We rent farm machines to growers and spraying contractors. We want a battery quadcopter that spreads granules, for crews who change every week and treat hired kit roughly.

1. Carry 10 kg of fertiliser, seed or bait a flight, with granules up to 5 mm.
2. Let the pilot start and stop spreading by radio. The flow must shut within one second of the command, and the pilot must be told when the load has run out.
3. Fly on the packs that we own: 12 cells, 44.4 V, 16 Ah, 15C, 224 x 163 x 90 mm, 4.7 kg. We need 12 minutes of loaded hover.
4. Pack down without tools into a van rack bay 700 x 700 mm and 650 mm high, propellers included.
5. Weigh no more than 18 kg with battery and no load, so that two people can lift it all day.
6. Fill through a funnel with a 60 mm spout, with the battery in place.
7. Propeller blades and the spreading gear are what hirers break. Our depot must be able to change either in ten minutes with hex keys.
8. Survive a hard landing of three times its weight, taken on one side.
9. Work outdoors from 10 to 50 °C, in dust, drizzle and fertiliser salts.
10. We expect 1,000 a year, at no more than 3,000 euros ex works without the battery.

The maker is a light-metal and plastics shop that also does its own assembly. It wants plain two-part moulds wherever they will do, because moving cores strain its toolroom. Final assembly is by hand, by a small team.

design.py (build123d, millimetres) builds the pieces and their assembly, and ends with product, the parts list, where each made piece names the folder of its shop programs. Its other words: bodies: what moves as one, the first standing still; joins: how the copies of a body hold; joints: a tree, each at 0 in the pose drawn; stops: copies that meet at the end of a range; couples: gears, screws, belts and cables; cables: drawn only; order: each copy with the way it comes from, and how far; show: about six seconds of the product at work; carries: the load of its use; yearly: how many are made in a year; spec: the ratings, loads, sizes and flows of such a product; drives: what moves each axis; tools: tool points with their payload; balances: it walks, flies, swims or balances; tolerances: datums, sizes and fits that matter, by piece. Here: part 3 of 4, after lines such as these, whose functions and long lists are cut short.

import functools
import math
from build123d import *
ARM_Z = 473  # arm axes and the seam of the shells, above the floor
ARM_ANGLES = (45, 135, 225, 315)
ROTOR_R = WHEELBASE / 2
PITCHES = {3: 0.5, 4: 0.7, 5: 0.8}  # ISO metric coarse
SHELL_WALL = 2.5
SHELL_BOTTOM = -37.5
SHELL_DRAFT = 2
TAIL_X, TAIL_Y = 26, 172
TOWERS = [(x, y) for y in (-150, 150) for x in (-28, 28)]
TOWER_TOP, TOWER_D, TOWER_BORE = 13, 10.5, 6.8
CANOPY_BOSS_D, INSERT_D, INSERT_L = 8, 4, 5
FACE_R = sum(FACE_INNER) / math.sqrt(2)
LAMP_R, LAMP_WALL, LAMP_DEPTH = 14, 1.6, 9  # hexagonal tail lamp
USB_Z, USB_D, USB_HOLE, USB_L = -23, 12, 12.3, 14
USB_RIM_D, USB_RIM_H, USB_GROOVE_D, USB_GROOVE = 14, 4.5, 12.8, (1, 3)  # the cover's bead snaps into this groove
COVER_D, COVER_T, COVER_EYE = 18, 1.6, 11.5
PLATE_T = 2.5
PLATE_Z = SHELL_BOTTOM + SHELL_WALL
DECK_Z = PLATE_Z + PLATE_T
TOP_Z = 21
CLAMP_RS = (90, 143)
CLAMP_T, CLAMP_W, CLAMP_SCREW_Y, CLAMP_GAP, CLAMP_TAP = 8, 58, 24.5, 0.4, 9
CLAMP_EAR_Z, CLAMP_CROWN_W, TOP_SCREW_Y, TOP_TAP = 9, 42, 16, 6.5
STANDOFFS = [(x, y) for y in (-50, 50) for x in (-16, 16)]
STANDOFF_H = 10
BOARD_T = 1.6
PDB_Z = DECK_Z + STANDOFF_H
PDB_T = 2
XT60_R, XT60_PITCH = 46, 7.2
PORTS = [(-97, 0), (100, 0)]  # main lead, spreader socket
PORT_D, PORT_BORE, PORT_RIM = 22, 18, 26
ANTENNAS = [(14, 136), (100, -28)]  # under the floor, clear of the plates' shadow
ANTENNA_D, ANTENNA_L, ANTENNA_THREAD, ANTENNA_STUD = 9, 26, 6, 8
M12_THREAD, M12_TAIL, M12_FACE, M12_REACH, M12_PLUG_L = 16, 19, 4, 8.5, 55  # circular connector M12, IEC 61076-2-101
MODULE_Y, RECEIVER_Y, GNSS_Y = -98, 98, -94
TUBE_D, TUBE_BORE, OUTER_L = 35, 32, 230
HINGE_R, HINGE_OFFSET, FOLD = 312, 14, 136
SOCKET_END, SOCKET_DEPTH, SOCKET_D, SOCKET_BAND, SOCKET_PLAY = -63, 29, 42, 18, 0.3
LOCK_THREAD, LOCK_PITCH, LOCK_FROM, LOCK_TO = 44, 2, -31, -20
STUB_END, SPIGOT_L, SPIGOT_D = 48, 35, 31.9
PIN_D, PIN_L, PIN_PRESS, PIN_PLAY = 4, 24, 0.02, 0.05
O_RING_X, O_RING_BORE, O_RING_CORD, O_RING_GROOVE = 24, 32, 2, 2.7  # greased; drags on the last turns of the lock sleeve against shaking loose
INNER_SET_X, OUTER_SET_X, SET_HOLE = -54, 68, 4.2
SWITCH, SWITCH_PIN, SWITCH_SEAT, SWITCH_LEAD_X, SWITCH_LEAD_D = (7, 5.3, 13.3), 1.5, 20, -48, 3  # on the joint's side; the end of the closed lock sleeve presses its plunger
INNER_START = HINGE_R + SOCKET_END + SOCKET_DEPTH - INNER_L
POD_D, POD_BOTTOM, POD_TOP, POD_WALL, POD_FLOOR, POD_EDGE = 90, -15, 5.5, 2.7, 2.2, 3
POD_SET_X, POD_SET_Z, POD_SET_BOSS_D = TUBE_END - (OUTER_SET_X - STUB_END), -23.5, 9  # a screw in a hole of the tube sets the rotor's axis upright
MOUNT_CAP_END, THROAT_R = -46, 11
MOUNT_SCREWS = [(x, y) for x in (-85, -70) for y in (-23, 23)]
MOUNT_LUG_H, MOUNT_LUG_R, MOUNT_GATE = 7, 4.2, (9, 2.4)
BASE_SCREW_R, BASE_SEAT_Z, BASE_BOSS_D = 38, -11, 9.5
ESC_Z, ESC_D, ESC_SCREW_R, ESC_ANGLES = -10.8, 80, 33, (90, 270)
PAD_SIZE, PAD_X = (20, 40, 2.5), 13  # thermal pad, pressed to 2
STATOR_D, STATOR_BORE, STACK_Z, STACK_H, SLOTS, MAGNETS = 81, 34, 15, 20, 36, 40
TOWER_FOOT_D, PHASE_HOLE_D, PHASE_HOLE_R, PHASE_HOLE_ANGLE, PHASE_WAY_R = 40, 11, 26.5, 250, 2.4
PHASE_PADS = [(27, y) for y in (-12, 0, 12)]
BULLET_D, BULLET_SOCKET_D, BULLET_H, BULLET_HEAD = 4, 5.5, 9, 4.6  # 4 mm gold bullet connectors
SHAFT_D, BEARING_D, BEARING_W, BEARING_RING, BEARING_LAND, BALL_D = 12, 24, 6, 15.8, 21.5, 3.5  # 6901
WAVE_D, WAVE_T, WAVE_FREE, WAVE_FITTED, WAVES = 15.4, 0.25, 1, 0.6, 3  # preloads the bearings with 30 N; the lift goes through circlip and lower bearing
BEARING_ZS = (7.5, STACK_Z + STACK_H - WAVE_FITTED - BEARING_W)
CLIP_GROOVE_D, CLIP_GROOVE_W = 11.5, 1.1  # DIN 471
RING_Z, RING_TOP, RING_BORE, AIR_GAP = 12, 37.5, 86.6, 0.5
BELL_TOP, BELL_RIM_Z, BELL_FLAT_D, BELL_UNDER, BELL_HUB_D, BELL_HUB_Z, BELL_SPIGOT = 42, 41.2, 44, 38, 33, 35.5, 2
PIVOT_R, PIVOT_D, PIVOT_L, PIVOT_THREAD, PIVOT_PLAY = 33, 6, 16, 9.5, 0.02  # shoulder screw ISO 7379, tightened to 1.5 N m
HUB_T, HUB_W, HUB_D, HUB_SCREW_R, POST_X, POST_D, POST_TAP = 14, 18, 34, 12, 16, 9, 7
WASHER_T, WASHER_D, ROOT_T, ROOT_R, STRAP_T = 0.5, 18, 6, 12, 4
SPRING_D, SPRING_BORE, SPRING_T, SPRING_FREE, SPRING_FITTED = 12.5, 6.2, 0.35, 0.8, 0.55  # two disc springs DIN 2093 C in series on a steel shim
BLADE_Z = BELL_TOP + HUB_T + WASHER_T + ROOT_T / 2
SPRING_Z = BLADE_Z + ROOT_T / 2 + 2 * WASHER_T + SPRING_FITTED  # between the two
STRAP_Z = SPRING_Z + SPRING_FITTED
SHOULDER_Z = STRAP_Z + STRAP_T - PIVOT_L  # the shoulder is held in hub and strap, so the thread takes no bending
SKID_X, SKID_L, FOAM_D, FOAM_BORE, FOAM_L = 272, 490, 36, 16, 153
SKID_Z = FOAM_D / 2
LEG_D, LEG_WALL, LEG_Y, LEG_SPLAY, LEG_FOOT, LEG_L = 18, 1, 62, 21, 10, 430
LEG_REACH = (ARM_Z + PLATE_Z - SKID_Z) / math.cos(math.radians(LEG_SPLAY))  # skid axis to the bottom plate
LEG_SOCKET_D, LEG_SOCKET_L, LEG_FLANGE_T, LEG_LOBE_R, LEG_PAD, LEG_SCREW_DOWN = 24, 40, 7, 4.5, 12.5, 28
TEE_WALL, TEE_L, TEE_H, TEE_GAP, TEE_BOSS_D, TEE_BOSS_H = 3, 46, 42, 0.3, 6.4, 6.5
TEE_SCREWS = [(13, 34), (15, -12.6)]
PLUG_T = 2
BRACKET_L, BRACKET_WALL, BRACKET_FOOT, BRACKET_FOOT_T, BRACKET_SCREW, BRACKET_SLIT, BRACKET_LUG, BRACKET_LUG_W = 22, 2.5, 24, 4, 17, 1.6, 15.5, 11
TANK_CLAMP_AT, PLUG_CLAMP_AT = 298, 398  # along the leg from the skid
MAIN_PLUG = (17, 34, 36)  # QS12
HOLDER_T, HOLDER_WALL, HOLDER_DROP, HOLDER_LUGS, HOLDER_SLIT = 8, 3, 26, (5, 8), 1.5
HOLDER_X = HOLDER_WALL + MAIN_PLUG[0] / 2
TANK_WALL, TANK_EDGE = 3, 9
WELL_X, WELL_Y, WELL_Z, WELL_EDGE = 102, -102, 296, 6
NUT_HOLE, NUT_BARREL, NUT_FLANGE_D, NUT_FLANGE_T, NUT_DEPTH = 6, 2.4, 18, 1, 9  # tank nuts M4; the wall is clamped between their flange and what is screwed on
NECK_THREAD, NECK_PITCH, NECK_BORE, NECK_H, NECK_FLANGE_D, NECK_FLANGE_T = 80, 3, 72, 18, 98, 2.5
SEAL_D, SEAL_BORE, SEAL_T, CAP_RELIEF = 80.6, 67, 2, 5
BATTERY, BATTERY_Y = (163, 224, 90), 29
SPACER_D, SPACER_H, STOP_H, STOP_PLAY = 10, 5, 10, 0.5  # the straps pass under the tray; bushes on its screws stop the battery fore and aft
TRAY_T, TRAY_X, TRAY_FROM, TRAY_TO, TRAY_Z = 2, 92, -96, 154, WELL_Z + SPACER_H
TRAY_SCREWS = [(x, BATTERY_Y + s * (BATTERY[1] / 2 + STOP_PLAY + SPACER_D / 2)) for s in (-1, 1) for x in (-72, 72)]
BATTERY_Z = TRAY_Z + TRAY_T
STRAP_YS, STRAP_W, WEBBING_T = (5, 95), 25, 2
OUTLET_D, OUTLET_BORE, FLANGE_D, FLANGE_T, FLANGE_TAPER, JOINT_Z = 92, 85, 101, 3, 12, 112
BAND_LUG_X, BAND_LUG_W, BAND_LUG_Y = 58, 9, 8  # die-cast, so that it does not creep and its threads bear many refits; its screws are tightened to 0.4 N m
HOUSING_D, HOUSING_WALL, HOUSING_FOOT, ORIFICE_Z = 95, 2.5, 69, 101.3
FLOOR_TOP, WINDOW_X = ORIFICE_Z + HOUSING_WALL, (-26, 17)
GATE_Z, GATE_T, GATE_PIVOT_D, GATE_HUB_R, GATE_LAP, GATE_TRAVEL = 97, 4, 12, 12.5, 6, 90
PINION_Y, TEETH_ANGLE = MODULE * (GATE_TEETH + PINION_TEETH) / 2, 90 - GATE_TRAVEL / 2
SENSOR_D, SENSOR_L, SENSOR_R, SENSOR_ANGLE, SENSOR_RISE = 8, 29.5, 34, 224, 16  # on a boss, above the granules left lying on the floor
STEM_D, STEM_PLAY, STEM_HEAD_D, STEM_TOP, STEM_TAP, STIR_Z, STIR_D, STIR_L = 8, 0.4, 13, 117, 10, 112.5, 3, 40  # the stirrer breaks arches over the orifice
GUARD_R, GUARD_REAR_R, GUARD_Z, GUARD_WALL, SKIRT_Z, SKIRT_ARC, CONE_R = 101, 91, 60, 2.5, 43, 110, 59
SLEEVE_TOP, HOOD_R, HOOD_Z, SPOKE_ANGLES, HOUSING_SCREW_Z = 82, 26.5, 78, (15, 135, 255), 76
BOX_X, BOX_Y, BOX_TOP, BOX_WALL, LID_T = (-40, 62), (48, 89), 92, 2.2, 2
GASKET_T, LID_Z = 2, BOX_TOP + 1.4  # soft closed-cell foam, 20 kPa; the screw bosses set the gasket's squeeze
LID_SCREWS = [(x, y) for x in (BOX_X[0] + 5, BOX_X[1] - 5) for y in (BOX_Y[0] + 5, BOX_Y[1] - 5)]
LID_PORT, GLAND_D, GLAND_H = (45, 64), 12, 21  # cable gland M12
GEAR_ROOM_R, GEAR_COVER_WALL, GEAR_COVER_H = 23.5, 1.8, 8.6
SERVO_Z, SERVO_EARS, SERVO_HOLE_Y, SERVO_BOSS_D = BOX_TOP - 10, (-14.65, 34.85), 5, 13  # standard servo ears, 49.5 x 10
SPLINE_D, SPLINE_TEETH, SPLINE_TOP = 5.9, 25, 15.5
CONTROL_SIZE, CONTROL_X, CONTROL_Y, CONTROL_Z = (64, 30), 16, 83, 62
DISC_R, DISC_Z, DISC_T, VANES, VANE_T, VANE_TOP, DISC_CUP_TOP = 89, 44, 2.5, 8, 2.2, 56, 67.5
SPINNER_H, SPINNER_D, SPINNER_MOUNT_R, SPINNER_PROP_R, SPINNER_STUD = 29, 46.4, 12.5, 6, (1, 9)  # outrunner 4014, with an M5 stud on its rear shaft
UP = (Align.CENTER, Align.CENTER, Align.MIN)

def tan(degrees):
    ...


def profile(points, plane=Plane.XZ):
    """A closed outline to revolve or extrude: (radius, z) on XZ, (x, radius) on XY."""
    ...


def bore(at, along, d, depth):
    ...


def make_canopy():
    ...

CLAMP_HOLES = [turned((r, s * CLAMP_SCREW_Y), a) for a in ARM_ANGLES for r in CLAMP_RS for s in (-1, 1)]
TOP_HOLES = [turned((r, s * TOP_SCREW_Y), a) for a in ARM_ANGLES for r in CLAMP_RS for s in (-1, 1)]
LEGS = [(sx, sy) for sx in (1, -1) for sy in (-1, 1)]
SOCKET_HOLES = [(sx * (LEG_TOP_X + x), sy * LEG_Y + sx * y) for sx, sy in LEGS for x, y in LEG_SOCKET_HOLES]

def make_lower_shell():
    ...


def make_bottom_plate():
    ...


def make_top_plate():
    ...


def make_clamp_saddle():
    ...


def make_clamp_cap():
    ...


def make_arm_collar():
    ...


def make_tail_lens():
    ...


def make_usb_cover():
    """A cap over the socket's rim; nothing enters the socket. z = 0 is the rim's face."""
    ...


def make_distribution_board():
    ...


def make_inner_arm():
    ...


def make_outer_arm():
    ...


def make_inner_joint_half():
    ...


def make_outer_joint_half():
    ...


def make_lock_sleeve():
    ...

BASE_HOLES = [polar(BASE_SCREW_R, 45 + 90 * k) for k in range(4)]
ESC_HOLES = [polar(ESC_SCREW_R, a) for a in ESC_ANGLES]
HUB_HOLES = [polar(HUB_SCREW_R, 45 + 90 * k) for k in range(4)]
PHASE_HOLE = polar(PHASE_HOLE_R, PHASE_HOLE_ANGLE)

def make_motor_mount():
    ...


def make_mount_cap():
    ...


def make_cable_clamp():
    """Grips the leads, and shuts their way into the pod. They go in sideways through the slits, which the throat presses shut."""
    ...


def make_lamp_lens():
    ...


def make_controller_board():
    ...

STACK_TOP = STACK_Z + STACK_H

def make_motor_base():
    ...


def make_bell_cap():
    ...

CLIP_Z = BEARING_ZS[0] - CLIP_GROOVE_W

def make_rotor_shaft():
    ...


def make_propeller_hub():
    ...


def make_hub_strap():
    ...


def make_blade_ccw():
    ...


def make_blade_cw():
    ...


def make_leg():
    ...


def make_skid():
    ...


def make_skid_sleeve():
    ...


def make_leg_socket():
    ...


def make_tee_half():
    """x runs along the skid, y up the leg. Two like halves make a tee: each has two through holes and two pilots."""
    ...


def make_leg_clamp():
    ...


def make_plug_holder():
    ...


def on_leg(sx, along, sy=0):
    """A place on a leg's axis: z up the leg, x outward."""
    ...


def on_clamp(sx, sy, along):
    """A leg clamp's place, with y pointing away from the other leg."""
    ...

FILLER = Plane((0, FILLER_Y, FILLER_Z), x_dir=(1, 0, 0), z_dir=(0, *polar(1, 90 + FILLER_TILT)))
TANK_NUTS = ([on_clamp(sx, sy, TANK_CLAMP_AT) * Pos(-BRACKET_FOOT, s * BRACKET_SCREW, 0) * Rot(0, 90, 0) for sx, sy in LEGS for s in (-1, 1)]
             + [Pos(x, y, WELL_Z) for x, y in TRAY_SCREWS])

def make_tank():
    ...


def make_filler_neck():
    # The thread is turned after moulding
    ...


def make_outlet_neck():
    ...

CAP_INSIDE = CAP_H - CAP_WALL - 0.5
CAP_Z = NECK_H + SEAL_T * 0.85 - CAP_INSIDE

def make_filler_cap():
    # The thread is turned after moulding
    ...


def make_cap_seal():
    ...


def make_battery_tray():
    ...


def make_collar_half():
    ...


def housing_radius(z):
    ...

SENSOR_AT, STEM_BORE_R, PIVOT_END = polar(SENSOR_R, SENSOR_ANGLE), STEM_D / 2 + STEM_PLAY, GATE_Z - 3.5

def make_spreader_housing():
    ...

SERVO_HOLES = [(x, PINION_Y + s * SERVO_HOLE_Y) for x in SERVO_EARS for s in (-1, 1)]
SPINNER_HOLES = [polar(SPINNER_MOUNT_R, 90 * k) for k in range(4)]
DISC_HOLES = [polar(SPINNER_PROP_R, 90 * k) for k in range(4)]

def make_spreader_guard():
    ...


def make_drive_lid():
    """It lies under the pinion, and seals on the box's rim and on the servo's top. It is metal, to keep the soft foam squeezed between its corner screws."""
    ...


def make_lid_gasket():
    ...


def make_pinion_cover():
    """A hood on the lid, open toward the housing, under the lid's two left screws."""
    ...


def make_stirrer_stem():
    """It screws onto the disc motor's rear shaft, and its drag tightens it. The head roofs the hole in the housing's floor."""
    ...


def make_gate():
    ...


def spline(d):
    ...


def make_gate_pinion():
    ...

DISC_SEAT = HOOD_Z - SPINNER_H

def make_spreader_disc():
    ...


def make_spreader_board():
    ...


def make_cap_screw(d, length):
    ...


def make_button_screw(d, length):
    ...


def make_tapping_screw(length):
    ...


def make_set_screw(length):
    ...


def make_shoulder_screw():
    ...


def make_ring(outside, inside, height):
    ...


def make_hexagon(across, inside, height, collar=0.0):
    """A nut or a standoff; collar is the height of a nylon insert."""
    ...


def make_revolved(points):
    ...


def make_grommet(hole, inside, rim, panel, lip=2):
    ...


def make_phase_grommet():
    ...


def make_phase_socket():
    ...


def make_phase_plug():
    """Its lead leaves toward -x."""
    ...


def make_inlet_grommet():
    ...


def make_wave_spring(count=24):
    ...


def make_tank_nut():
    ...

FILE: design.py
def make_antenna():
    r, stud = ANTENNA_D / 2, ANTENNA_THREAD / 2
    return make_revolved([(0, -ANTENNA_STUD), (stud, -ANTENNA_STUD), (stud, 0), (r, 0), (r, 8), (r - 0.7, ANTENNA_L - 1.5), (r - 2, ANTENNA_L), (0, ANTENNA_L)])


def ball_track(play=0.0):
    return Solid.make_torus((BEARING_D + SHAFT_D) / 4, BALL_D / 2 + play, Plane.XY.offset(BEARING_W / 2))


def make_bearing_outer():
    """The outer ring, with balls and seals."""
    r, land, ring = BEARING_D / 2, BEARING_LAND / 2 - 0.3, BEARING_RING / 2 + 0.1
    with BuildPart() as outer:
        revolve(profile([(ring, 0.3), (land, 0.3), (land, 0), (r - 0.3, 0), (r, 0.3), (r, BEARING_W - 0.3), (r - 0.3, BEARING_W), (land, BEARING_W), (land, BEARING_W - 0.3), (ring, BEARING_W - 0.3)]), Axis.Z)
        add(ball_track())
    return outer.part


def make_bearing_inner():
    with BuildPart() as inner:
        add(make_ring(BEARING_RING, SHAFT_D, BEARING_W))
        add(ball_track(0.05), mode=Mode.SUBTRACT)
    return inner.part


def make_disc_spring():
    return make_revolved([(SPRING_D / 2, 0), (SPRING_D / 2, SPRING_T), (SPRING_BORE / 2, SPRING_FREE), (SPRING_BORE / 2, SPRING_FREE - SPRING_T)])


def make_o_ring():
    with BuildPart() as ring:
        Torus((O_RING_BORE + O_RING_CORD) / 2, O_RING_CORD / 2)
    return ring.part


def make_circlip():
    with BuildPart() as clip:
        with BuildSketch():
            with Locations((-0.4, 0)):
                Circle(7.05)
            with Locations((7.3, -2), (7.3, 2)):
                Circle(1.7)
                Circle(0.8, mode=Mode.SUBTRACT)
            Circle(CLIP_GROOVE_D / 2, mode=Mode.SUBTRACT)
            with Locations((7, 0)):
                Rectangle(6, 1, mode=Mode.SUBTRACT)
        extrude(amount=1)
    return clip.part


COIL_R, COIL_L, TOOTH_W = 34.5, 8.4, 2.6


def make_stator_core():
    with BuildPart() as core:
        with BuildSketch():
            Circle(STATOR_D / 2)
            Circle(STATOR_D / 2 - 1.2, mode=Mode.SUBTRACT)
            with PolarLocations(STATOR_D / 2, SLOTS, 180 / SLOTS):
                Rectangle(4, 1.6, mode=Mode.SUBTRACT)
            Circle(COIL_R - COIL_L / 2 - 0.5)
            with PolarLocations(COIL_R, SLOTS):
                Rectangle(COIL_L + 2, TOOTH_W)
            Circle(STATOR_BORE / 2, mode=Mode.SUBTRACT)
            with PolarLocations(STATOR_BORE / 2 + 6, 12):
                Circle(3.5, mode=Mode.SUBTRACT)
        extrude(amount=STACK_H)
    return core.part


def make_stator_winding():
    with BuildPart() as winding:
        with BuildSketch(Plane.YZ.offset(COIL_R - COIL_L / 2), mode=Mode.PRIVATE) as turn:
            with Locations((0, STACK_H / 2)):
                RectangleRounded(TOOTH_W + 2.4, STACK_H + 4.6, 2)
                Rectangle(TOOTH_W, STACK_H, mode=Mode.SUBTRACT)
        coil = extrude(turn.sketch, COIL_L, mode=Mode.PRIVATE)
        with PolarLocations(0, SLOTS):
            add(coil)
        add(make_ring(2 * COIL_R - COIL_L + 2, 2 * (PHASE_HOLE_R - 3), 1.5).moved(Pos(0, 0, -2)))  # phase connections
    return winding.part


def make_magnet_ring():
    face = STATOR_D / 2 + AIR_GAP
    with BuildPart() as ring:
        add(make_ring(POD_D, RING_BORE, RING_TOP - RING_Z))
        with BuildSketch(Plane.XY.offset(STACK_Z - RING_Z)):
            with PolarLocations(face + 1.3, MAGNETS):
                Rectangle(2.6, 5.2)
        extrude(amount=STACK_H)
    return ring.part


def make_case(length, width, height, corner=3.0, edge=0.8):
    with BuildPart() as case:
        with BuildSketch():
            RectangleRounded(length, width, corner)
        extrude(amount=height)
        if edge:
            chamfer(case.edges().group_by(Axis.Z)[-1], edge)
    return case.part


CONTROLLER = (39, 57, 16)
SIGNAL_PORTS = [(x, y) for x, y in ((12, 12), (-12, 12), (-12, -12), (12, -12), (0, -22), (0, 22), (12, 0), (0, -11), (0, 11), (-12, 0))]
SIGNAL_PLUG, PLUG_GRIP = (7, 4, 6), 0.04


def make_flight_controller():
    with BuildPart() as case:
        add(make_case(*CONTROLLER))
        with Locations([(*at, CONTROLLER[2]) for at in SIGNAL_PORTS]):
            Box(*(size - PLUG_GRIP for size in SIGNAL_PLUG[:2]), 8, mode=Mode.SUBTRACT)
    return case.part


def xt60_outline(inset):
    with BuildSketch() as outline:
        Rectangle(8.2 - 2 * inset, 15.6 - 2 * inset)
        chamfer(outline.vertices().group_by(Axis.Y)[0], 2.4 - 0.6 * inset)  # the key
    return outline.sketch


def make_xt60_socket():
    with BuildPart() as socket:
        extrude(xt60_outline(0), 10)
        extrude(xt60_outline(0.8).moved(Pos(0, 0, 3)), 7, mode=Mode.SUBTRACT)
    return socket.part


def make_xt60_plug():
    with BuildPart() as plug:
        extrude(xt60_outline(0), 11)
        extrude(xt60_outline(0.8 - PLUG_GRIP / 2), -7)
    return plug.part


def make_sleeve_switch():
    """Its plunger points along x and ends at x = 0; y = 0 is its seat."""
    with BuildPart() as switch:
        with Locations((-SWITCH_PIN, 0, 0)):
            Box(*SWITCH, align=(Align.MAX, Align.MAX, Align.CENTER))
        add(bore((-SWITCH_PIN - 1, -SWITCH[1] / 2, 0), (1, 0, 0), 1.8, SWITCH_PIN + 1))
    return switch.part


def make_main_socket():
    with BuildPart() as socket:
        Box(*MAIN_PLUG)
        fillet(socket.edges().filter_by(Axis.Y), 2)
        with Locations((0, MAIN_PLUG[1] / 2, 0)):
            Box(MAIN_PLUG[0] - 3, 16, MAIN_PLUG[2] - 3, mode=Mode.SUBTRACT)
    return socket.part


def make_battery_plug():
    with BuildPart() as plug:
        Box(MAIN_PLUG[0], 18, MAIN_PLUG[2], align=(Align.CENTER, Align.MIN, Align.CENTER))
        fillet(plug.edges().filter_by(Axis.Y), 2)
        Box(MAIN_PLUG[0] - 3 + PLUG_GRIP, 16, MAIN_PLUG[2] - 3 + PLUG_GRIP)
    return plug.part


def make_battery():
    with BuildPart() as battery:
        add(make_case(*BATTERY, 8, 2))
        for s in (-1, 1):
            with BuildSketch(Plane.XZ.offset(s * BATTERY[1] / 2)):
                with Locations((0, BATTERY[2] / 2)):
                    RectangleRounded(BATTERY[0] - 28, BATTERY[2] - 18, 6)
            extrude(amount=1, both=True, mode=Mode.SUBTRACT)  # sunk end panels
    return battery.part


def make_battery_strap():
    high = BATTERY[2] + TRAY_T
    with BuildPart() as strap:
        with BuildSketch(Plane.XZ):
            with Locations((0, high / 2)):
                RectangleRounded(BATTERY[0] + 2 * WEBBING_T, high + 2 * WEBBING_T, WEBBING_T + 0.6)
                RectangleRounded(BATTERY[0], high, 0.6, mode=Mode.SUBTRACT)
        extrude(amount=STRAP_W / 2, both=True)
    return strap.part


def make_usb_socket():
    (low, high), rim, groove = USB_GROOVE, USB_RIM_D / 2, USB_GROOVE_D / 2
    with BuildPart() as socket:
        revolve(profile([(0, -USB_L), (USB_D / 2, -USB_L), (USB_D / 2, 0), (COVER_D / 2, 0), (COVER_D / 2, low), (groove, low), (groove, high), (rim, high), (rim, USB_RIM_H - 0.5),
                         (rim - 0.5, USB_RIM_H), (0, USB_RIM_H)]), Axis.Z)
        with Locations((1 - COVER_EYE, 0)):
            Box(5, 4, low, align=UP)  # anchor of the tether
        with BuildSketch(Plane.XY.offset(USB_RIM_H)):
            SlotOverall(8.34, 2.56)  # USB Type-C receptacle
        extrude(amount=-6.2, mode=Mode.SUBTRACT)
        with Locations((0, 0, USB_RIM_H - 6.2)):
            Box(6.69, 0.7, 4.45, align=UP)  # its tongue
    return socket.part


def make_spreader_socket():
    r, deep = M12_THREAD / 2, M12_FACE - M12_REACH - 0.5
    return make_revolved([(0, -M12_TAIL), (3.5, -M12_TAIL), (3.5, 4 - M12_TAIL), (r, 4 - M12_TAIL), (r, 0), (10, 0), (10, M12_FACE), (6, M12_FACE), (6, deep), (0, deep)])


def make_spreader_plug():
    return make_revolved([(0, 0), (5.6, 0), (6, 0.4), (6, M12_REACH), (10, M12_REACH), (10, 14), (9.5, 14), (9.5, M12_PLUG_L - 10), (8.7, M12_PLUG_L - 10), (8.7, M12_PLUG_L), (0, M12_PLUG_L)])


def make_cable_gland():
    with BuildPart() as gland:
        revolve(profile([(2.5, -7), (GLAND_D / 2, -7), (GLAND_D / 2, 0), (7.2, 0), (7.2, 16), (4.7, GLAND_H), (2.5, GLAND_H)]), Axis.Z)
        add([make_hexagon(15, GLAND_D, height).moved(Pos(0, 0, z)) for z, height in ((1, 4), (6, 7.5))])
    return gland.part


def make_spinner_base():
    with BuildPart() as base:
        revolve(profile([(4.1, 0), (20, 0), (20, 4), (8, 4), (8, 6), (19, 6), (19, 8), (20, 8), (20, SPINNER_H - 7), (19, SPINNER_H - 7), (19, SPINNER_H - 5), (4.1, SPINNER_H - 5)]), Axis.Z)
        add([bore((*at, 0), (0, 0, 1), 3, 4) for at in SPINNER_HOLES], mode=Mode.SUBTRACT)
    return base.part


def make_spinner_bell():
    r, top, (shoulder, stud) = SPINNER_D / 2, SPINNER_H, SPINNER_STUD
    with BuildPart() as bell:
        revolve(profile([(0, -stud), (2, -stud), (2.5, 0.5 - stud), (2.5, -shoulder), (4, -shoulder), (4, top - 4.5), (20.3, top - 4.5), (20.3, 4.5), (r, 4.5), (r, top - 2), (r - 1, top - 1), (9, top - 1), (9, top), (2, top), (2, top + 4), (0, top + 4)]), Axis.Z)
        add([bore((*at, top), (0, 0, -1), 3, 4.5) for at in DISC_HOLES], mode=Mode.SUBTRACT)
    return bell.part


def make_servo_case():
    middle = sum(SERVO_EARS) / 2
    with BuildPart() as case:
        with Locations((middle, 0, -13)):
            add(make_case(40.4, 20, 23, 1, 0))
        with BuildSketch():
            with Locations((middle, 0)):
                RectangleRounded(54.5, 20, 1.6)
            with Locations([(x, y - PINION_Y) for x, y in SERVO_HOLES]):
                Circle(1.7, mode=Mode.SUBTRACT)
        extrude(amount=2.5)
        Cylinder(SERVO_BOSS_D / 2, 11.6, align=UP)
        add(bore((0, 0, 9.6), (0, 0, 1), SPLINE_D + 0.3, 2), mode=Mode.SUBTRACT)
    return case.part


def make_servo_output():
    with BuildPart() as output:
        extrude(spline(SPLINE_D).moved(Pos(0, 0, 9.6)), SPLINE_TOP - 9.6, dir=(0, 0, 1))
        add(bore((0, 0, SPLINE_TOP), (0, 0, -1), 3, 5.2), mode=Mode.SUBTRACT)
    return output.part


# ---------------------------------------------------------------- places

ALONG, FLIP = Location(Plane.YZ), Rot(180, 0, 0)
BODY = Pos(0, 0, ARM_Z)
ARMS = [BODY * Rot(0, 0, a) for a in ARM_ANGLES]
HINGES = [arm * Pos(HINGE_R, 0, 0) for arm in ARMS]
PODS = [arm * Pos(ROTOR_R, 0, 0) for arm in ARMS]
PROPS = [pod * Rot(0, 0, 90) for pod in PODS]
PIVOTS = [prop * Rot(0, 0, turn) * Pos(PIVOT_R, 0, 0) for prop in PROPS for turn in (0, 180)]
CCW_PIVOTS, CW_PIVOTS = PIVOTS[0:2] + PIVOTS[4:6], PIVOTS[2:4] + PIVOTS[6:8]
TEES = [on_leg(sx, 0, sy) * ALONG * Rot(0, turn, 0) for sx, sy in LEGS for turn in (0, 180)]
CLAMPS = [on_clamp(sx, sy, TANK_CLAMP_AT) for sx, sy in LEGS] + [on_clamp(-1, 1, PLUG_CLAMP_AT)]
SKID_ENDS = [Pos(sx * SKID_X, sy * SKID_L / 2, SKID_Z) * Rot(-90 * sy, 0, 0) for sx, sy in LEGS]
HOLDER = CLAMPS[4] * Location(Plane((-BRACKET_FOOT, BRACKET_SCREW - HOLDER_T / 2, 0), x_dir=(-1, 0, 0), z_dir=(0, 1, 0)))
MAIN_SOCKET = CLAMPS[4] * Pos(-BRACKET_FOOT - HOLDER_X, BRACKET_SCREW, HOLDER_DROP)
TAIL = BODY * Pos(0, TAIL_Y - SHELL_WALL - LAMP_WALL - 0.6, 0) * Rot(-90, 0, 0)
USB = BODY * Pos(0, TAIL_Y + USB_Z * tan(SHELL_DRAFT), USB_Z) * Rot(-90 - SHELL_DRAFT, 0, 0)
SPREADER_PORT = BODY * Pos(*PORTS[1], PLATE_Z) * FLIP
SPREADER_PLUG = SPREADER_PORT * Pos(0, 0, M12_FACE - M12_REACH)
CAP = Location(FILLER) * Pos(0, 0, CAP_Z)
BANDS = [Pos(0, 0, JOINT_Z) * Rot(0, 0, turn) for turn in (0, 180)]
SPINNER = Pos(0, 0, HOOD_Z) * FLIP
SERVO = Pos(0, PINION_Y, SERVO_Z)
CONTROL = Pos(CONTROL_X, CONTROL_Y - BOARD_T / 2, CONTROL_Z + CONTROL_SIZE[1] / 2) * Rot(90, 0, 0) * Pos(0, 0, -BOARD_T / 2)
PDB_TOP = PDB_Z + PDB_T
PLUG_Z = PDB_TOP + CONTROLLER[2] - 4
ANTENNA_SEATS = [BODY * Pos(*at, PLATE_Z) * FLIP for at in ANTENNAS]
PHASE_SOCKETS = [pod * Pos(*at, ESC_Z + BOARD_T) for pod in PODS for at in PHASE_PADS]
LID_TOP = LID_Z + LID_T

if __name__ == "__main__":
    canopy, lower_shell, bottom_plate, top_plate = make_canopy(), make_lower_shell(), make_bottom_plate(), make_top_plate()

    saddle, clamp_cap, collar = make_clamp_saddle(), make_clamp_cap(), make_arm_collar()
    inner_arm, outer_arm, inner_half, outer_half, sleeve = make_inner_arm(), make_outer_arm(), make_inner_joint_half(), make_outer_joint_half(), make_lock_sleeve()
    mount, mount_cap, lens, controller_board = make_motor_mount(), make_mount_cap(), make_lamp_lens(), make_controller_board()
    motor_base, bell_cap, shaft, hub, hub_strap = make_motor_base(), make_bell_cap(), make_rotor_shaft(), make_propeller_hub(), make_hub_strap()
    blade_ccw, blade_cw = make_blade_ccw(), make_blade_cw()
    leg, skid, skid_sleeve, leg_socket, tee_half, leg_clamp = make_leg(), make_skid(), make_skid_sleeve(), make_leg_socket(), make_tee_half(), make_leg_clamp()
    collar_half = make_collar_half()
    core, winding, magnet_ring, circlip = make_stator_core(), make_stator_winding(), make_magnet_ring(), make_circlip()
    bearing_inner, bearing_outer = make_bearing_inner(), make_bearing_outer()
    m3x5, m3x6, m3x8, m3x10, m4x8, m4x12, m4x16, m4x25 = (make_button_screw(*size) for size in ((3, 5), (3, 6), (3, 8), (3, 10), (4, 8), (4, 12), (4, 16), (4, 25)))
    cap_m3x8, cap_m3x10, cap_m3x12, cap_m3x16, cap_m3x20, cap_m3x30 = (make_cap_screw(3, length) for length in (8, 10, 12, 16, 20, 30))
    tapping, set_screw, long_set_screw, shoulder_screw = make_tapping_screw(13), make_set_screw(5), make_set_screw(8), make_shoulder_screw()
    cap_m4x16, sleeve_switch = make_cap_screw(4, 16), make_sleeve_switch()
    pin = make_revolved([(0, 0), (PIN_D / 2 - 0.4, 0), (PIN_D / 2, 0.6), (PIN_D / 2, PIN_L - 0.6), (PIN_D / 2 - 0.4, PIN_L), (0, PIN_L)])
    washer, standoff, lock_nut = make_ring(WASHER_D, PIVOT_D + 0.2, WASHER_T), make_hexagon(5.5, 3, STANDOFF_H), make_hexagon(5.5, 3, 2.4, 1.6)
    insert = make_revolved([(1.5, 0), (INSERT_D / 2, 0), (INSERT_D / 2, -INSERT_L), (1.5, -INSERT_L)])
    tank_nut, spacer, stop_bush = make_tank_nut(), make_ring(SPACER_D, 4.3, SPACER_H), make_ring(SPACER_D, 4.3, STOP_H)
    antenna, antenna_nut = make_antenna(), make_hexagon(8, ANTENNA_THREAD, 2)
    phase_socket, phase_plug, wave_spring = make_phase_socket(), make_phase_plug(), make_wave_spring()
    push_on_washer = make_revolved([(GATE_PIVOT_D / 2 - 0.08, -1.2), (8.5, 0), (GATE_HUB_R, 0), (GATE_HUB_R, -0.3), (8.6, -0.3), (GATE_PIVOT_D / 2 - 0.08, -1.55)])
    skid_plug = make_revolved([(0, 0), (LEG_D / 2 - 0.6, 0), (LEG_D / 2 - 0.2, -PLUG_T), (LEG_D / 2 - LEG_WALL + 0.25, -PLUG_T), (LEG_D / 2 - LEG_WALL + 0.25, -10), (7, -12), (6, -12), (6, -PLUG_T), (0, -PLUG_T)])
    thermal_pad, disc_spring, o_ring = make_case(*PAD_SIZE, 2, 0), make_disc_spring(), make_o_ring()
    phase_grommet, cable_clamp = make_phase_grommet(), make_cable_clamp()
    xt60_socket, xt60_plug, signal_plug, battery_strap = make_xt60_socket(), make_xt60_plug(), make_case(*SIGNAL_PLUG, 0.3, 0), make_battery_strap()
    sensor = make_revolved([(0, -SENSOR_L), (SENSOR_D / 2, -SENSOR_L), (SENSOR_D / 2, 0), (6.5, 0), (6.5, 2), (3, 7), (0, 8)])
    assembly = Compound(children=[
        BODY * Pos(0, 0, PLATE_Z) * bottom_plate,  # Bottom plate-1
        BODY * Pos(0, 0, TOP_Z) * top_plate,  # Top plate-1
        BODY * canopy,  # Canopy-1
        BODY * lower_shell,  # Lower shell-1
        *[BODY * Pos(*at, TOWER_TOP) * FLIP * insert for at in TOWERS],  # Canopy insert
        *[BODY * Pos(*at, TOWER_TOP - SHELL_WALL) * FLIP * cap_m3x8 for at in TOWERS],  # Canopy screw, nylon patch
        TAIL * make_tail_lens(),  # Tail lens-1
        TAIL * FLIP * make_case(22, 20, 7, 4),  # Status lamp-1
        USB * make_usb_socket(),  # USB socket-1
        USB * Pos(0, 0, -SHELL_WALL) * FLIP * make_hexagon(14, USB_D, 2.5),  # USB nut-1
        USB * Pos(0, 0, USB_RIM_H) * make_usb_cover(),  # USB cover-1
        *[arm * Pos(r - CLAMP_T / 2, 0, 0) * ALONG * saddle for arm in ARMS for r in CLAMP_RS],  # Clamp saddle
        *[arm * Pos(r - CLAMP_T / 2, 0, 0) * ALONG * clamp_cap for arm in ARMS for r in CLAMP_RS],  # Clamp cap
        *[BODY * Pos(*at, PLATE_Z) * FLIP * m3x10 for at in CLAMP_HOLES],  # Saddle screw, thread lock
        *[BODY * Pos(*at, CLAMP_EAR_Z) * cap_m3x16 for at in CLAMP_HOLES],  # Clamp screw, thread lock
        *[BODY * Pos(*at, TOP_Z + PLATE_T) * m3x8 for at in TOP_HOLES],  # Top plate screw, thread lock
        BODY * Pos(*PORTS[0], PLATE_Z) * make_grommet(PORT_D, PORT_BORE, PORT_RIM, PLATE_T),  # Floor grommet-1
        SPREADER_PORT * make_spreader_socket(),  # Spreader socket-1
        BODY * Pos(*PORTS[1], DECK_Z) * Rot(0, 0, 90) * make_hexagon(19, M12_THREAD, 3),  # Spreader socket nut-1
        SPREADER_PLUG * make_spreader_plug(),  # Spreader plug-1
        *[BODY * Pos(*at, DECK_Z) * standoff for at in STANDOFFS],  # Standoff
        *[BODY * Pos(*at, SHELL_BOTTOM) * FLIP * m3x10 for at in STANDOFFS],  # Shell screw, nylon patch
        BODY * Pos(0, 0, PDB_Z) * make_distribution_board(),  # Distribution board-1
        *[BODY * Pos(*at, PDB_TOP) * m3x6 for at in STANDOFFS],  # Board screw, thread lock
        *[arm * Pos(XT60_R, 0, PDB_TOP) * xt60_socket for arm in ARMS],  # Motor socket
        *[arm * Pos(XT60_R, 0, PDB_TOP + 10) * xt60_plug for arm in ARMS],  # Motor plug
        BODY * Pos(0, 0, PDB_TOP) * make_flight_controller(),  # Flight controller-1
        *[BODY * Pos(*at, PLUG_Z) * signal_plug for at in SIGNAL_PORTS],  # Signal plug
        BODY * Pos(0, MODULE_Y, DECK_Z) * make_case(46, 32, 14),  # Power module-1
        BODY * Pos(0, RECEIVER_Y, DECK_Z) * make_case(44, 28, 13),  # Radio receiver-1
        *[seat * antenna for seat in ANTENNA_SEATS],  # Radio antenna
        *[BODY * Pos(*at, DECK_Z) * antenna_nut for at in ANTENNAS],  # Antenna nut
        BODY * Pos(0, GNSS_Y, TOP_Z + PLATE_T) * make_revolved([(0, 0), (25, 0), (25, 8), (21, 12), (0, 13)]),  # Satellite receiver-1
        *[arm * Pos(FACE_R, 0, 0) * ALONG * collar for arm in ARMS],  # Arm collar
        *[arm * Pos(INNER_START, 0, 0) * ALONG * inner_arm for arm in ARMS],  # Inner arm
        *[hinge * inner_half for hinge in HINGES],  # Inner joint half
        *[hinge * Pos(LOCK_FROM, -SWITCH_SEAT, 0) * sleeve_switch for hinge in HINGES],  # Sleeve switch
        *[hinge * Pos(INNER_SET_X, 0, SOCKET_D / 2 - 0.2) * set_screw for hinge in HINGES],  # Inner locating screw, thread lock
        *[hinge * Pos(0, HINGE_OFFSET, -PIN_L / 2) * pin for hinge in HINGES],  # Hinge pin
        *[hinge * outer_half for hinge in HINGES],  # Outer joint half
        *[hinge * Pos(OUTER_SET_X, 0, TUBE_D / 2 - 0.2) * set_screw for hinge in HINGES],  # Outer locating screw, thread lock
        *[hinge * Pos(O_RING_X, 0, 0) * ALONG * o_ring for hinge in HINGES],  # Sleeve O-ring
        *[hinge * sleeve for hinge in HINGES],  # Lock sleeve
        *[hinge * Pos(STUB_END, 0, 0) * ALONG * outer_arm for hinge in HINGES],  # Outer arm
        *[pod * mount for pod in PODS],  # Motor mount
        *[pod * Pos(POD_SET_X, 0, POD_SET_Z + 0.2) * FLIP * long_set_screw for pod in PODS],  # Pod locating screw, thread lock
        *[pod * mount_cap for pod in PODS],  # Mount cap
        *[pod * Pos(*at, MOUNT_LUG_H) * cap_m3x12 for pod in PODS for at in MOUNT_SCREWS],  # Mount screw, thread lock
        *[pod * Pos(MOUNT_CAP_END, 0, 0) * ALONG * cable_clamp for pod in PODS],  # Cable clamp
        *[pod * Pos(0, 0, POD_BOTTOM) * lens for pod in PODS],  # Lamp lens
        *[pod * Pos(PAD_X, 0, POD_BOTTOM + POD_FLOOR) * thermal_pad for pod in PODS],  # Thermal pad
        *[pod * Pos(0, 0, ESC_Z) * controller_board for pod in PODS],  # Motor controller board
        *[pod * Pos(*at, ESC_Z + BOARD_T) * m3x5 for pod in PODS for at in ESC_HOLES],  # Controller screw, thread lock
        *[place * phase_socket for place in PHASE_SOCKETS],  # Phase socket
        *[place * Pos(0, 0, BULLET_H) * phase_plug for place in PHASE_SOCKETS],  # Phase plug
        *[pod * motor_base for pod in PODS],  # Motor base
        *[pod * Pos(*at, BASE_SEAT_Z) * FLIP * cap_m3x20 for pod in PODS for at in BASE_HOLES],  # Motor screw, thread lock
        *[pod * Pos(*PHASE_HOLE, BEARING_ZS[0]) * phase_grommet for pod in PODS],  # Phase grommet
        *[pod * Pos(0, 0, STACK_Z) * core for pod in PODS],  # Stator core
        *[pod * Pos(0, 0, STACK_Z) * winding for pod in PODS],  # Stator winding
        *[pod * Pos(0, 0, z) * bearing_outer for pod in PODS for z in BEARING_ZS],  # Bearing outer ring
        *[pod * Pos(0, 0, z) * bearing_inner for pod in PODS for z in BEARING_ZS],  # Bearing inner ring
        *[prop * Pos(0, 0, STACK_TOP - (WAVE_FREE + WAVE_FITTED) / 2) * wave_spring for prop in PROPS],  # Preload wave spring
        *[prop * shaft for prop in PROPS],  # Rotor shaft
        *[prop * Pos(0, 0, CLIP_Z + 0.05) * circlip for prop in PROPS],  # Circlip
        *[prop * bell_cap for prop in PROPS],  # Bell cap
        *[prop * Pos(0, 0, RING_Z) * magnet_ring for prop in PROPS],  # Magnet ring
        *[prop * Pos(0, 0, BELL_TOP) * hub for prop in PROPS],  # Propeller hub
        *[prop * Pos(*at, BELL_TOP + HUB_T) * cap_m3x20 for prop in PROPS for at in HUB_HOLES],  # Hub screw, thread lock
        *[prop * Pos(0, 0, STRAP_Z) * hub_strap for prop in PROPS],  # Hub strap
        *[prop * Pos(s * POST_X, 0, STRAP_Z + STRAP_T) * cap_m3x10 for prop in PROPS for s in (-1, 1)],  # Strap screw, thread lock
        *[pivot * Pos(0, 0, SHOULDER_Z) * shoulder_screw for pivot in PIVOTS],  # Blade bolt, thread lock
        *[pivot * Pos(0, 0, z) * washer for pivot in PIVOTS for z in (BELL_TOP + HUB_T, BLADE_Z + ROOT_T / 2)],  # Friction washer
        *[pivot * Pos(0, 0, BLADE_Z + ROOT_T / 2 + WASHER_T) * washer for pivot in PIVOTS],  # Pivot shim
        *[pivot * Pos(0, 0, SPRING_Z) * Rot(turn, 0, 0) * Pos(0, 0, -SPRING_FREE) * disc_spring for pivot in PIVOTS for turn in (0, 180)],  # Disc spring
        *[pivot * Pos(0, 0, BLADE_Z) * blade_ccw for pivot in CCW_PIVOTS],  # Propeller blade CCW
        *[pivot * Pos(0, 0, BLADE_Z) * blade_cw for pivot in CW_PIVOTS],  # Propeller blade CW
        *[on_leg(sx, LEG_REACH, sy) * leg_socket for sx, sy in LEGS],  # Leg socket
        *[BODY * Pos(*at, DECK_Z) * m4x8 for at in SOCKET_HOLES],  # Socket screw, thread lock
        *[on_leg(sx, LEG_FOOT, sy) * leg for sx, sy in LEGS],  # Leg
        *[on_clamp(sx, sy, LEG_REACH - LEG_SCREW_DOWN) * Pos(0, LEG_PAD, 0) * Rot(-90, 0, 0) * cap_m3x30 for sx, sy in LEGS],  # Leg screw
        *[on_clamp(sx, sy, LEG_REACH - LEG_SCREW_DOWN) * Pos(0, -LEG_PAD, 0) * Rot(90, 0, 0) * lock_nut for sx, sy in LEGS],  # Leg nut
        *[Pos(sx * SKID_X, 0, SKID_Z) * Rot(90, 0, 0) * skid for sx in (1, -1)],  # Skid
        *[end * FLIP * skid_sleeve for end in SKID_ENDS],  # Skid sleeve
        *[end * skid_plug for end in SKID_ENDS],  # Skid plug
        *[tee * tee_half for tee in TEES],  # Tee half
        *[tee * Pos(*at, TEE_BOSS_H) * tapping for tee in TEES for at in TEE_SCREWS],  # Tee screw
        *[clamp * leg_clamp for clamp in CLAMPS],  # Leg clamp
        *[clamp * Pos(BRACKET_LUG, BRACKET_LUG_W / 2, 0) * Rot(-90, 0, 0) * m3x10 for clamp in CLAMPS],  # Pinch screw, thread lock
        *[clamp * Pos(BRACKET_FOOT_T - BRACKET_FOOT, s * BRACKET_SCREW, 0) * Rot(0, 90, 0) * m4x12 for clamp in CLAMPS[:4] for s in (-1, 1)],  # Tank screw, thread lock
        CLAMPS[4] * Pos(BRACKET_FOOT_T - BRACKET_FOOT, BRACKET_SCREW, 0) * Rot(0, 90, 0) * m4x16,  # Plug screw, thread lock-1
        HOLDER * make_plug_holder(),  # Plug holder-1
        MAIN_SOCKET * make_main_socket(),  # Main socket-1
        MAIN_SOCKET * Pos(0, MAIN_PLUG[1] / 2, 0) * make_battery_plug(),  # Battery plug-1
        Pos(0, 0, 0) * make_tank(),  # Tank-1
        *[place * tank_nut for place in TANK_NUTS],  # Tank nut
        Location(FILLER) * make_filler_neck(),  # Filler neck-1
        CAP * make_filler_cap(),  # Filler cap-1
        CAP * Pos(0, 0, CAP_INSIDE) * make_cap_seal(),  # Cap seal-1
        CAP * Pos(0, 0, CAP_INSIDE) * make_revolved([(0, 0), (6, 0), (6, -0.3), (0, -0.3)]),  # Vent membrane-1
        Pos(0, 0, JOINT_Z) * make_outlet_neck(),  # Outlet neck-1
        *[Pos(*at, WELL_Z) * spacer for at in TRAY_SCREWS],  # Tray spacer
        Pos(0, 0, TRAY_Z) * make_battery_tray(),  # Battery tray-1
        *[Pos(*at, BATTERY_Z) * stop_bush for at in TRAY_SCREWS],  # Stop bush
        *[Pos(*at, BATTERY_Z + STOP_H) * m4x25 for at in TRAY_SCREWS],  # Tray screw, thread lock
        Pos(0, BATTERY_Y, BATTERY_Z) * make_battery(),  # Battery-1
        *[Pos(0, y, TRAY_Z) * battery_strap for y in STRAP_YS],  # Battery strap
        *[band * collar_half for band in BANDS],  # Collar half
        *[band * Pos(BAND_LUG_X, BAND_LUG_Y, 0) * Rot(-90, 0, 0) * cap_m4x16 for band in BANDS],  # Collar screw, nylon patch
        Pos(0, 0, 0) * make_spreader_housing(),  # Spreader housing-1
        Pos(0, 0, 0) * make_spreader_guard(),  # Spreader guard-1
        *[Rot(0, 0, a) * Pos(housing_radius(HOUSING_SCREW_Z), 0, HOUSING_SCREW_Z) * ALONG * tapping for a in SPOKE_ANGLES],  # Housing screw
        Pos(0, 0, GATE_Z) * make_gate(),  # Gate-1
        Pos(0, 0, GATE_Z - 0.3) * push_on_washer,  # Gate washer-1
        Pos(*SENSOR_AT, FLOOR_TOP + SENSOR_RISE) * sensor,  # Material sensor-1
        Pos(*SENSOR_AT, ORIFICE_Z) * FLIP * make_hexagon(13, SENSOR_D, 4),  # Sensor nut, thread lock-1
        Pos(0, 0, 0) * make_stirrer_stem(),  # Stirrer stem-1
        Pos(-STIR_L / 2, 0, STIR_Z) * ALONG * make_ring(STIR_D + 0.04, STIR_D - 1.2, STIR_L),  # Stirrer pin-1
        SERVO * make_servo_case(),  # Gate servo case-1
        SERVO * make_servo_output(),  # Gate servo output-1
        *[Pos(*at, SERVO_Z + 2.5) * tapping for at in SERVO_HOLES],  # Servo screw
        Pos(0, PINION_Y, GATE_Z) * make_gate_pinion(),  # Gate pinion-1
        SERVO * Pos(0, 0, SPLINE_TOP + 1.5) * m3x6,  # Pinion screw, nylon patch-1
        CONTROL * make_spreader_board(),  # Spreader board-1
        Pos(0, 0, 0) * make_inlet_grommet(),  # Box grommet-1
        Pos(0, 0, LID_Z - GASKET_T) * make_lid_gasket(),  # Lid gasket-1
        Pos(0, 0, LID_Z) * make_drive_lid(),  # Drive lid-1
        Pos(0, 0, LID_TOP) * make_pinion_cover(),  # Pinion cover-1
        *[Pos(x, y, LID_TOP + GEAR_COVER_WALL * (x < 0)) * tapping for x, y in LID_SCREWS],  # Lid screw
        Pos(*LID_PORT, LID_TOP) * make_cable_gland(),  # Cable gland-1
        Pos(*LID_PORT, LID_Z) * FLIP * Rot(0, 0, 90) * make_hexagon(18, GLAND_D, 5),  # Gland nut-1
        SPINNER * make_spinner_base(),  # Disc motor stator-1
        SPINNER * make_spinner_bell(),  # Disc motor bell-1
        *[Pos(*at, HOOD_Z + GUARD_WALL) * m3x6 for at in SPINNER_HOLES],  # Disc motor screw, thread lock
        Pos(0, 0, 0) * make_spreader_disc(),  # Spreader disc-1
        *[Pos(*at, DISC_SEAT - DISC_T) * FLIP * m3x6 for at in DISC_HOLES],  # Disc screw, thread lock
    ])


# ---------------------------------------------------------------- the product

X, Y, Z = Vector(1, 0, 0), Vector(0, 1, 0), Vector(0, 0, 1)
BLACK_METAL, BLACK_PLASTIC, CARBON, RED, WHITE = "black anodised", "#202022 plastic", "#1d1d1f plastic", "#e8141c plastic", "#f2f1ec plastic"
STEEL = "stainless steel"


def spot(place, x=0.0, y=0.0, z=0.0):
    return [round(v, 3) for v in (place * Pos(x, y, z)).position]


def way(place, x=0.0, y=0.0, z=0.0):
    return [round(v, 5) for v in ((place * Pos(x, y, z)).position - place.position).normalized()]


def of(name, k=0, each=1):
    """The copies of a piece that belong to arm, leg or rotor k."""
    return [f"{name}-{k * each + i + 1}" for i in range(each)]


def one(name, k=0):
    return f"{name}-{k + 1}"


def made(name, material, finish, **more):
    return {name: {"folder": name.lower().replace(" ", "_"), "material": material, "finish": finish, **more}}


def unit(bought, material, finish, grams, **more):
    return {"bought": bought, "material": material, "finish": finish, "grams": grams, **more}


def thread(male, d, start, end, pitch=None):
    return {"male": male, "d": d, "pitch": pitch or PITCHES[d], "from": list(start), "to": list(end)}


def screws(size, *names, finish="blackened steel"):
    return {name: {"bought": size, "finish": finish} for name in names}


MOTOR = "frameless brushless outrunner motor 8120, 100 KV, 44.4 V 60 A, 36 slots 40 poles, sensorless"
SPINNER_MOTOR = "sealed brushless outrunner motor 4014 with rear shaft, 45 KV, 44.4 V 2.4 A, sensorless"
SERVO_NAME = "waterproof low-profile digital servo with potentiometer, 6 V 1.5 A, 180 deg, 1.2 N m"
PIECES = {
    **made("Canopy", "ASA", RED), **made("Lower shell", "ASA", RED), **made("Tail lens", "PC", "clear"), **made("USB cover", "rubber EPDM", "black rubber"),
    **made("Bottom plate", "aluminium 7075-T6", BLACK_METAL), **made("Top plate", "aluminium 7075-T6", BLACK_METAL), **made("Battery tray", "phenolic laminate", CARBON),
    **made("Clamp saddle", "aluminium 6061-T6", BLACK_METAL), **made("Clamp cap", "aluminium 6061-T6", BLACK_METAL), **made("Arm collar", "rubber EPDM", "black rubber"),
    **made("Distribution board", "FR4", "black"), **made("Motor controller board", "FR4", "green"), **made("Spreader board", "FR4", "green"),
    **made("Inner arm", "aluminium 6061-T6", BLACK_METAL), **made("Outer arm", "aluminium 6061-T6", BLACK_METAL),
    **made("Inner joint half", "aluminium 6061-T6", BLACK_METAL, threads=[thread(True, LOCK_THREAD, (LOCK_FROM, 0, 0), (LOCK_TO, 0, 0), LOCK_PITCH)]),
    **made("Outer joint half", "aluminium 6061-T6", BLACK_METAL), **made("Cable clamp", "rubber EPDM", "black rubber"),
    **made("Lock sleeve", "aluminium 6061-T6", BLACK_METAL, threads=[thread(False, LOCK_THREAD, (LOCK_FROM, 0, 0), (LOCK_TO, 0, 0), LOCK_PITCH)]),
    **made("Motor mount", "aluminium A380", "black paint"), **made("Mount cap", "aluminium A380", "black paint"), **made("Lamp lens", "PC", "#22e03c plastic"),
    **made("Motor base", "aluminium 6061-T6", BLACK_METAL), **made("Bell cap", "aluminium 6061-T6", BLACK_METAL), **made("Rotor shaft", "stainless steel 420", STEEL),
    **made("Propeller hub", "aluminium 6061-T6", BLACK_METAL), **made("Hub strap", "aluminium 6061-T6", BLACK_METAL),
    **made("Propeller blade CCW", "PA6-GF30", "#2e2e30 plastic"), **made("Propeller blade CW", "PA6-GF30", "#2e2e30 plastic"),
    **made("Leg socket", "aluminium A380", "black paint"), **made("Leg", "aluminium 7075-T6", BLACK_METAL), **made("Skid", "aluminium 7075-T6", BLACK_METAL),
    **made("Skid sleeve", "foam", "#2a2a2a rubber"), **made("Tee half", "PA6-GF30", BLACK_PLASTIC), **made("Leg clamp", "aluminium 6063-T6", BLACK_METAL),
    **made("Plug holder", "aluminium 6061-T6", BLACK_METAL),
    **made("Tank", "HDPE", WHITE), **made("Outlet neck", "HDPE", WHITE),
    **made("Filler neck", "HDPE", WHITE, threads=[thread(True, NECK_THREAD, (0, 0, NECK_H), (0, 0, NECK_FLANGE_T + 4.5), NECK_PITCH)]),
    **made("Filler cap", "PP", BLACK_PLASTIC, threads=[thread(False, NECK_THREAD, (0, 0, 0), (0, 0, CAP_INSIDE - CAP_RELIEF), NECK_PITCH)]), **made("Cap seal", "rubber EPDM", "black rubber"),
    **made("Collar half", "aluminium A380", "black paint"), **made("Spreader housing", "PA6-GF30", BLACK_PLASTIC), **made("Spreader guard", "PA6-GF30", BLACK_PLASTIC),
    **made("Spreader disc", "PA6-GF30", BLACK_PLASTIC), **made("Drive lid", "aluminium 5052-H32", BLACK_METAL), **made("Gate", "acetal (POM)", BLACK_PLASTIC), **made("Gate pinion", "PA6", "white plastic"),
    **made("Lid gasket", "foam", "black rubber"), **made("Pinion cover", "PA6-GF30", BLACK_PLASTIC), **made("Stirrer stem", "stainless steel 303", STEEL),
    **screws("ISO7380 M3x5", "Controller screw, thread lock"), **screws("ISO7380 M3x6", "Board screw, thread lock", "Pinion screw, nylon patch", "Disc motor screw, thread lock", "Disc screw, thread lock"),
    **screws("ISO7380 M3x10", "Saddle screw, thread lock", "Shell screw, nylon patch", "Pinch screw, thread lock"), **screws("ISO7380 M3x8", "Top plate screw, thread lock"),
    **screws("ISO7380 M4x8", "Socket screw, thread lock"), **screws("ISO7380 M4x12", "Tank screw, thread lock", finish=STEEL), **screws("ISO7380 M4x16", "Plug screw, thread lock", finish=STEEL),
    **screws("ISO7380 M4x25", "Tray screw, thread lock", finish=STEEL), **screws("ISO4762 M4x16", "Collar screw, nylon patch", finish=STEEL),
    **screws("ISO4762 M3x8", "Canopy screw, nylon patch", finish=STEEL), **screws("ISO4762 M3x10", "Strap screw, thread lock", finish=STEEL), **screws("ISO4762 M3x12", "Mount screw, thread lock", finish=STEEL),
    **screws("ISO4762 M3x16", "Clamp screw, thread lock", finish=STEEL), **screws("ISO4762 M3x20", "Hub screw, thread lock", finish=STEEL), **screws("ISO4026 M4x8", "Pod locating screw, thread lock"),
    **screws("ISO4762 M3x20", "Motor screw, thread lock"), **screws("ISO4762 M3x30", "Leg screw"), **screws("ISO10511 M3", "Leg nut"),
    **screws("ISO4026 M4x5", "Inner locating screw, thread lock", "Outer locating screw, thread lock"), **screws("TAPPING 2.9x13", "Tee screw", "Housing screw", "Servo screw", "Lid screw"),
    "Hinge pin": unit("hardened dowel pin 4 m6 x 24, stainless, ISO 8734", "stainless steel 420", STEEL, 2.4), "Sleeve O-ring": {"bought": "ORING 32x2"},
    "Disc spring": unit("stainless disc spring DIN 2093 C, 12.5 x 6.2 x 0.35, 140 N", "stainless spring steel", STEEL, 0.25, flexible=True), "Canopy insert": {"bought": "INSERT M3x5"},
    "Bearing outer ring": {"bought": "BEARING 6901"}, "Bearing inner ring": {"bought": "BEARING 6901"},
    "Circlip": unit("shaft circlip DIN 471 12 x 1", "spring steel", "blackened steel", 0.5, flexible=True),
    "Blade bolt, thread lock": unit("shoulder screw 6 x 16, M5, ISO 7379, class 12.9, zinc flake", "alloy steel", "zinc steel", 7.3, threads=[thread(True, 5, (0, 0, -2.4), (0, 0, -PIVOT_THREAD))]),
    "Friction washer": unit("PTFE washer 6.2 x 18 x 0.5", "PTFE", "white plastic", 0.25), "Pivot shim": unit("stainless shim washer 6.2 x 18 x 0.5", "stainless steel", STEEL, 0.9),
    "Preload wave spring": unit("stainless wave washer 12.2 x 15.4 x 0.25, three waves, 1 high, 30 N at 0.6", "stainless spring steel", STEEL, 0.14, flexible=True),
    "Standoff": unit("hexagon standoff M3 x 10, female-female, 5.5 across flats", "brass", "brass", 1.6, threads=[thread(False, 3, (0, 0, 0), (0, 0, STANDOFF_H))]),
    "Tank nut": unit("blind flanged tank nut M4 for plastic walls from 2.4, knurled barrel 6, flange 18, stainless", "stainless steel", STEEL, 3.2,
                     threads=[thread(False, 4, (0, 0, NUT_BARREL - TANK_WALL), (0, 0, NUT_BARREL - TANK_WALL - NUT_DEPTH))]),
    "Tray spacer": unit("aluminium spacer 10 x 4.3 x 5, anodised", "aluminium", BLACK_METAL, 0.9), "Stop bush": unit("aluminium spacer 10 x 4.3 x 10, anodised", "aluminium", BLACK_METAL, 1.7),
    "Skid plug": unit("rubber end plug for round tube 18 x 1", "rubber", "black rubber", 1.6),
    "Floor grommet": unit("rubber grommet for a 22 mm hole, 22 x 18, 2.5 mm panel", "rubber", "black rubber", 1.6),
    "Phase grommet": unit("three-way sealing grommet for an 11 mm hole, 3 x 3.6, 2.5 mm panel", "rubber", "black rubber", 0.4),
    "Box grommet": unit("slit slide-in sealing grommet for a 9 mm notch, two ways, 3 and 1.6, 2 mm panel", "rubber", "black rubber", 0.5),
    "Phase socket": unit("4 mm gold bullet socket with solder pin, 70 A", "brass, gold plated", "brass", 1),
    "Phase plug": unit("4 mm gold bullet plug, right-angle, with coloured insulating cap, 70 A", "PA6 and brass", BLACK_PLASTIC, 1.5),

    "Cable gland": unit("nylon screw gland M12 x 1.5 for 3.5 to 7 mm cable, IP68", "PA6", BLACK_PLASTIC, 3.9, threads=[thread(True, GLAND_D, (0, 0, 0), (0, 0, -7), 1.5)]),
    "Gland nut": unit("locknut M12 x 1.5 for cable glands, nylon", "PA6", BLACK_PLASTIC, 1, threads=[thread(False, GLAND_D, (0, 0, 0), (0, 0, 5), 1.5)]),
    "Spreader socket": unit("circular connector M12 A, 5 pins, panel, front mount, 60 V, 4 A", "brass, nickel plated", "nickel", 21,
                            threads=[thread(True, M12_THREAD, (0, 0, 0), (0, 0, 4 - M12_TAIL), 1.5), thread(False, 12, (0, 0, M12_FACE), (0, 0, M12_FACE - M12_REACH - 0.5), 1)]),
    "Spreader socket nut": unit("panel nut M16 x 1.5, 19 across flats", "brass, nickel plated", "nickel", 2.8, threads=[thread(False, M12_THREAD, (0, 0, 0), (0, 0, 3), 1.5)]),
    "Spreader plug": unit("circular cable plug M12 A, 5 pins, straight, 60 V, 4 A", "PA6 and brass", BLACK_PLASTIC, 23, threads=[thread(True, 12, (0, 0, 0), (0, 0, M12_REACH), 1)]),
    "Vent membrane": unit("weldable vent, microporous membrane on PP fleece, 12 x 0.3", "PP", "white plastic", 0.03),
    "Thermal pad": unit("thermal gap pad 20 x 40 x 2.5, self-adhesive, 3 W/mK", "silicone", "#7f93a8 rubber", 4.5),
    "Stator core": unit(MOTOR, "electrical steel", "steel", 235), "Stator winding": unit(MOTOR, "copper", "copper", 115), "Magnet ring": unit(MOTOR, "steel and NdFeB magnets", "#38383a paint", 165),
    "Flight controller": unit("flight controller with inertial sensors and barometer, 5 V 2 W", "aluminium", BLACK_METAL, 60),
    "Power module": unit("power module, 12S to 5 V 3 A, with voltage sensor and fuse", "aluminium", BLACK_METAL, 40),
    "Radio receiver": unit("two-way radio receiver 2.4 GHz with telemetry and two antenna ports, 5 V 1 W", "ABS", BLACK_PLASTIC, 18),
    "Radio antenna": unit("stub antenna 2.4 GHz, panel mount M6 x 0.75, with coaxial lead and U.FL plug", "TPE and brass", BLACK_PLASTIC, 4,
                          threads=[thread(True, ANTENNA_THREAD, (0, 0, 0), (0, 0, -ANTENNA_STUD), 0.75)]),
    "Antenna nut": unit("self-locking panel nut M6 x 0.75, 8 across flats", "brass, nickel plated", "nickel", 0.5, threads=[thread(False, ANTENNA_THREAD, (0, 0, 0), (0, 0, 2), 0.75)]),
    "Satellite receiver": unit("GNSS receiver with compass, 5 V 0.5 W", "ABS", "white plastic", 35),
    "Status lamp": unit("RGB status LED module, 5 V 1 W", "ABS", "white plastic", 6),
    "USB socket": unit("sealed USB-C panel socket M12 x 0.75 with a grooved rim", "PA6", BLACK_PLASTIC, 4, threads=[thread(True, USB_D, (0, 0, 0), (0, 0, -USB_L), 0.75)]),
    "USB nut": unit("panel nut M12 x 0.75, 14 across flats", "brass", "brass", 1.2, threads=[thread(False, USB_D, (0, 0, 0), (0, 0, 2.5), 0.75)]),
    "Motor socket": unit("XT60 board socket, 60 A", "PA6 and brass", "#f0b81c plastic", 3.5), "Motor plug": unit("XT60 plug, 60 A", "PA6 and brass", "#f0b81c plastic", 4),
    "Signal plug": unit("keyed signal plug JST GH, 4 pins", "PA6", "white plastic", 0.2),
    "Sleeve switch": unit("sealed subminiature switch 13.3 x 5.3 x 7 with pin plunger and moulded-in lead, IP67", "PA6 and brass", BLACK_PLASTIC, 2),
    "Main socket": unit("anti-spark socket QS12, 250 A", "PA6 and brass", BLACK_PLASTIC, 36),
    "Battery plug": unit("anti-spark plug QS12, 250 A", "PA6 and brass", BLACK_PLASTIC, 32),
    "Battery": unit("lithium polymer battery 12S 44.4 V 16 Ah 15C, with protection board and thermistor", "lithium polymer cells in ABS", "#303032 plastic", 4700),
    "Battery strap": unit("hook-and-loop battery strap 25 x 600 x 2", "fabric", "black fabric", 16),
    "Material sensor": unit("infrared proximity sensor M8 x 1, 29.5 mm thread, stainless, 3.3 V", "stainless steel", STEEL, 12, threads=[thread(True, SENSOR_D, (0, 0, 0), (0, 0, -SENSOR_L), 1)]),
    "Stirrer pin": unit("spring pin 3 x 40, stainless, ISO 8752", "stainless spring steel", STEEL, 1.4),
    "Gate washer": unit("push-on retaining washer for a 12 mm shaft, 25 x 0.3, stainless", "stainless spring steel", STEEL, 0.9), "Sensor nut, thread lock": {"bought": "ISO4035 M8x1"},
    "Gate servo case": unit(SERVO_NAME, "PA6-GF30", BLACK_PLASTIC, 44),
    "Gate servo output": unit(SERVO_NAME, "brass", "brass", 1.2, threads=[thread(False, 3, (0, 0, SPLINE_TOP), (0, 0, SPLINE_TOP - 5.2))]),
    "Disc motor stator": unit(SPINNER_MOTOR, "copper on silicon steel", "copper", 88, threads=[thread(False, 3, (*at, 0), (*at, 4)) for at in SPINNER_HOLES]),
    "Disc motor bell": unit(SPINNER_MOTOR, "aluminium and steel", "grey anodised", 64,
                            threads=[*(thread(False, 3, (*at, SPINNER_H), (*at, SPINNER_H - 4.5)) for at in DISC_HOLES), thread(True, 5, *((0, 0, -z) for z in SPINNER_STUD))]),
}
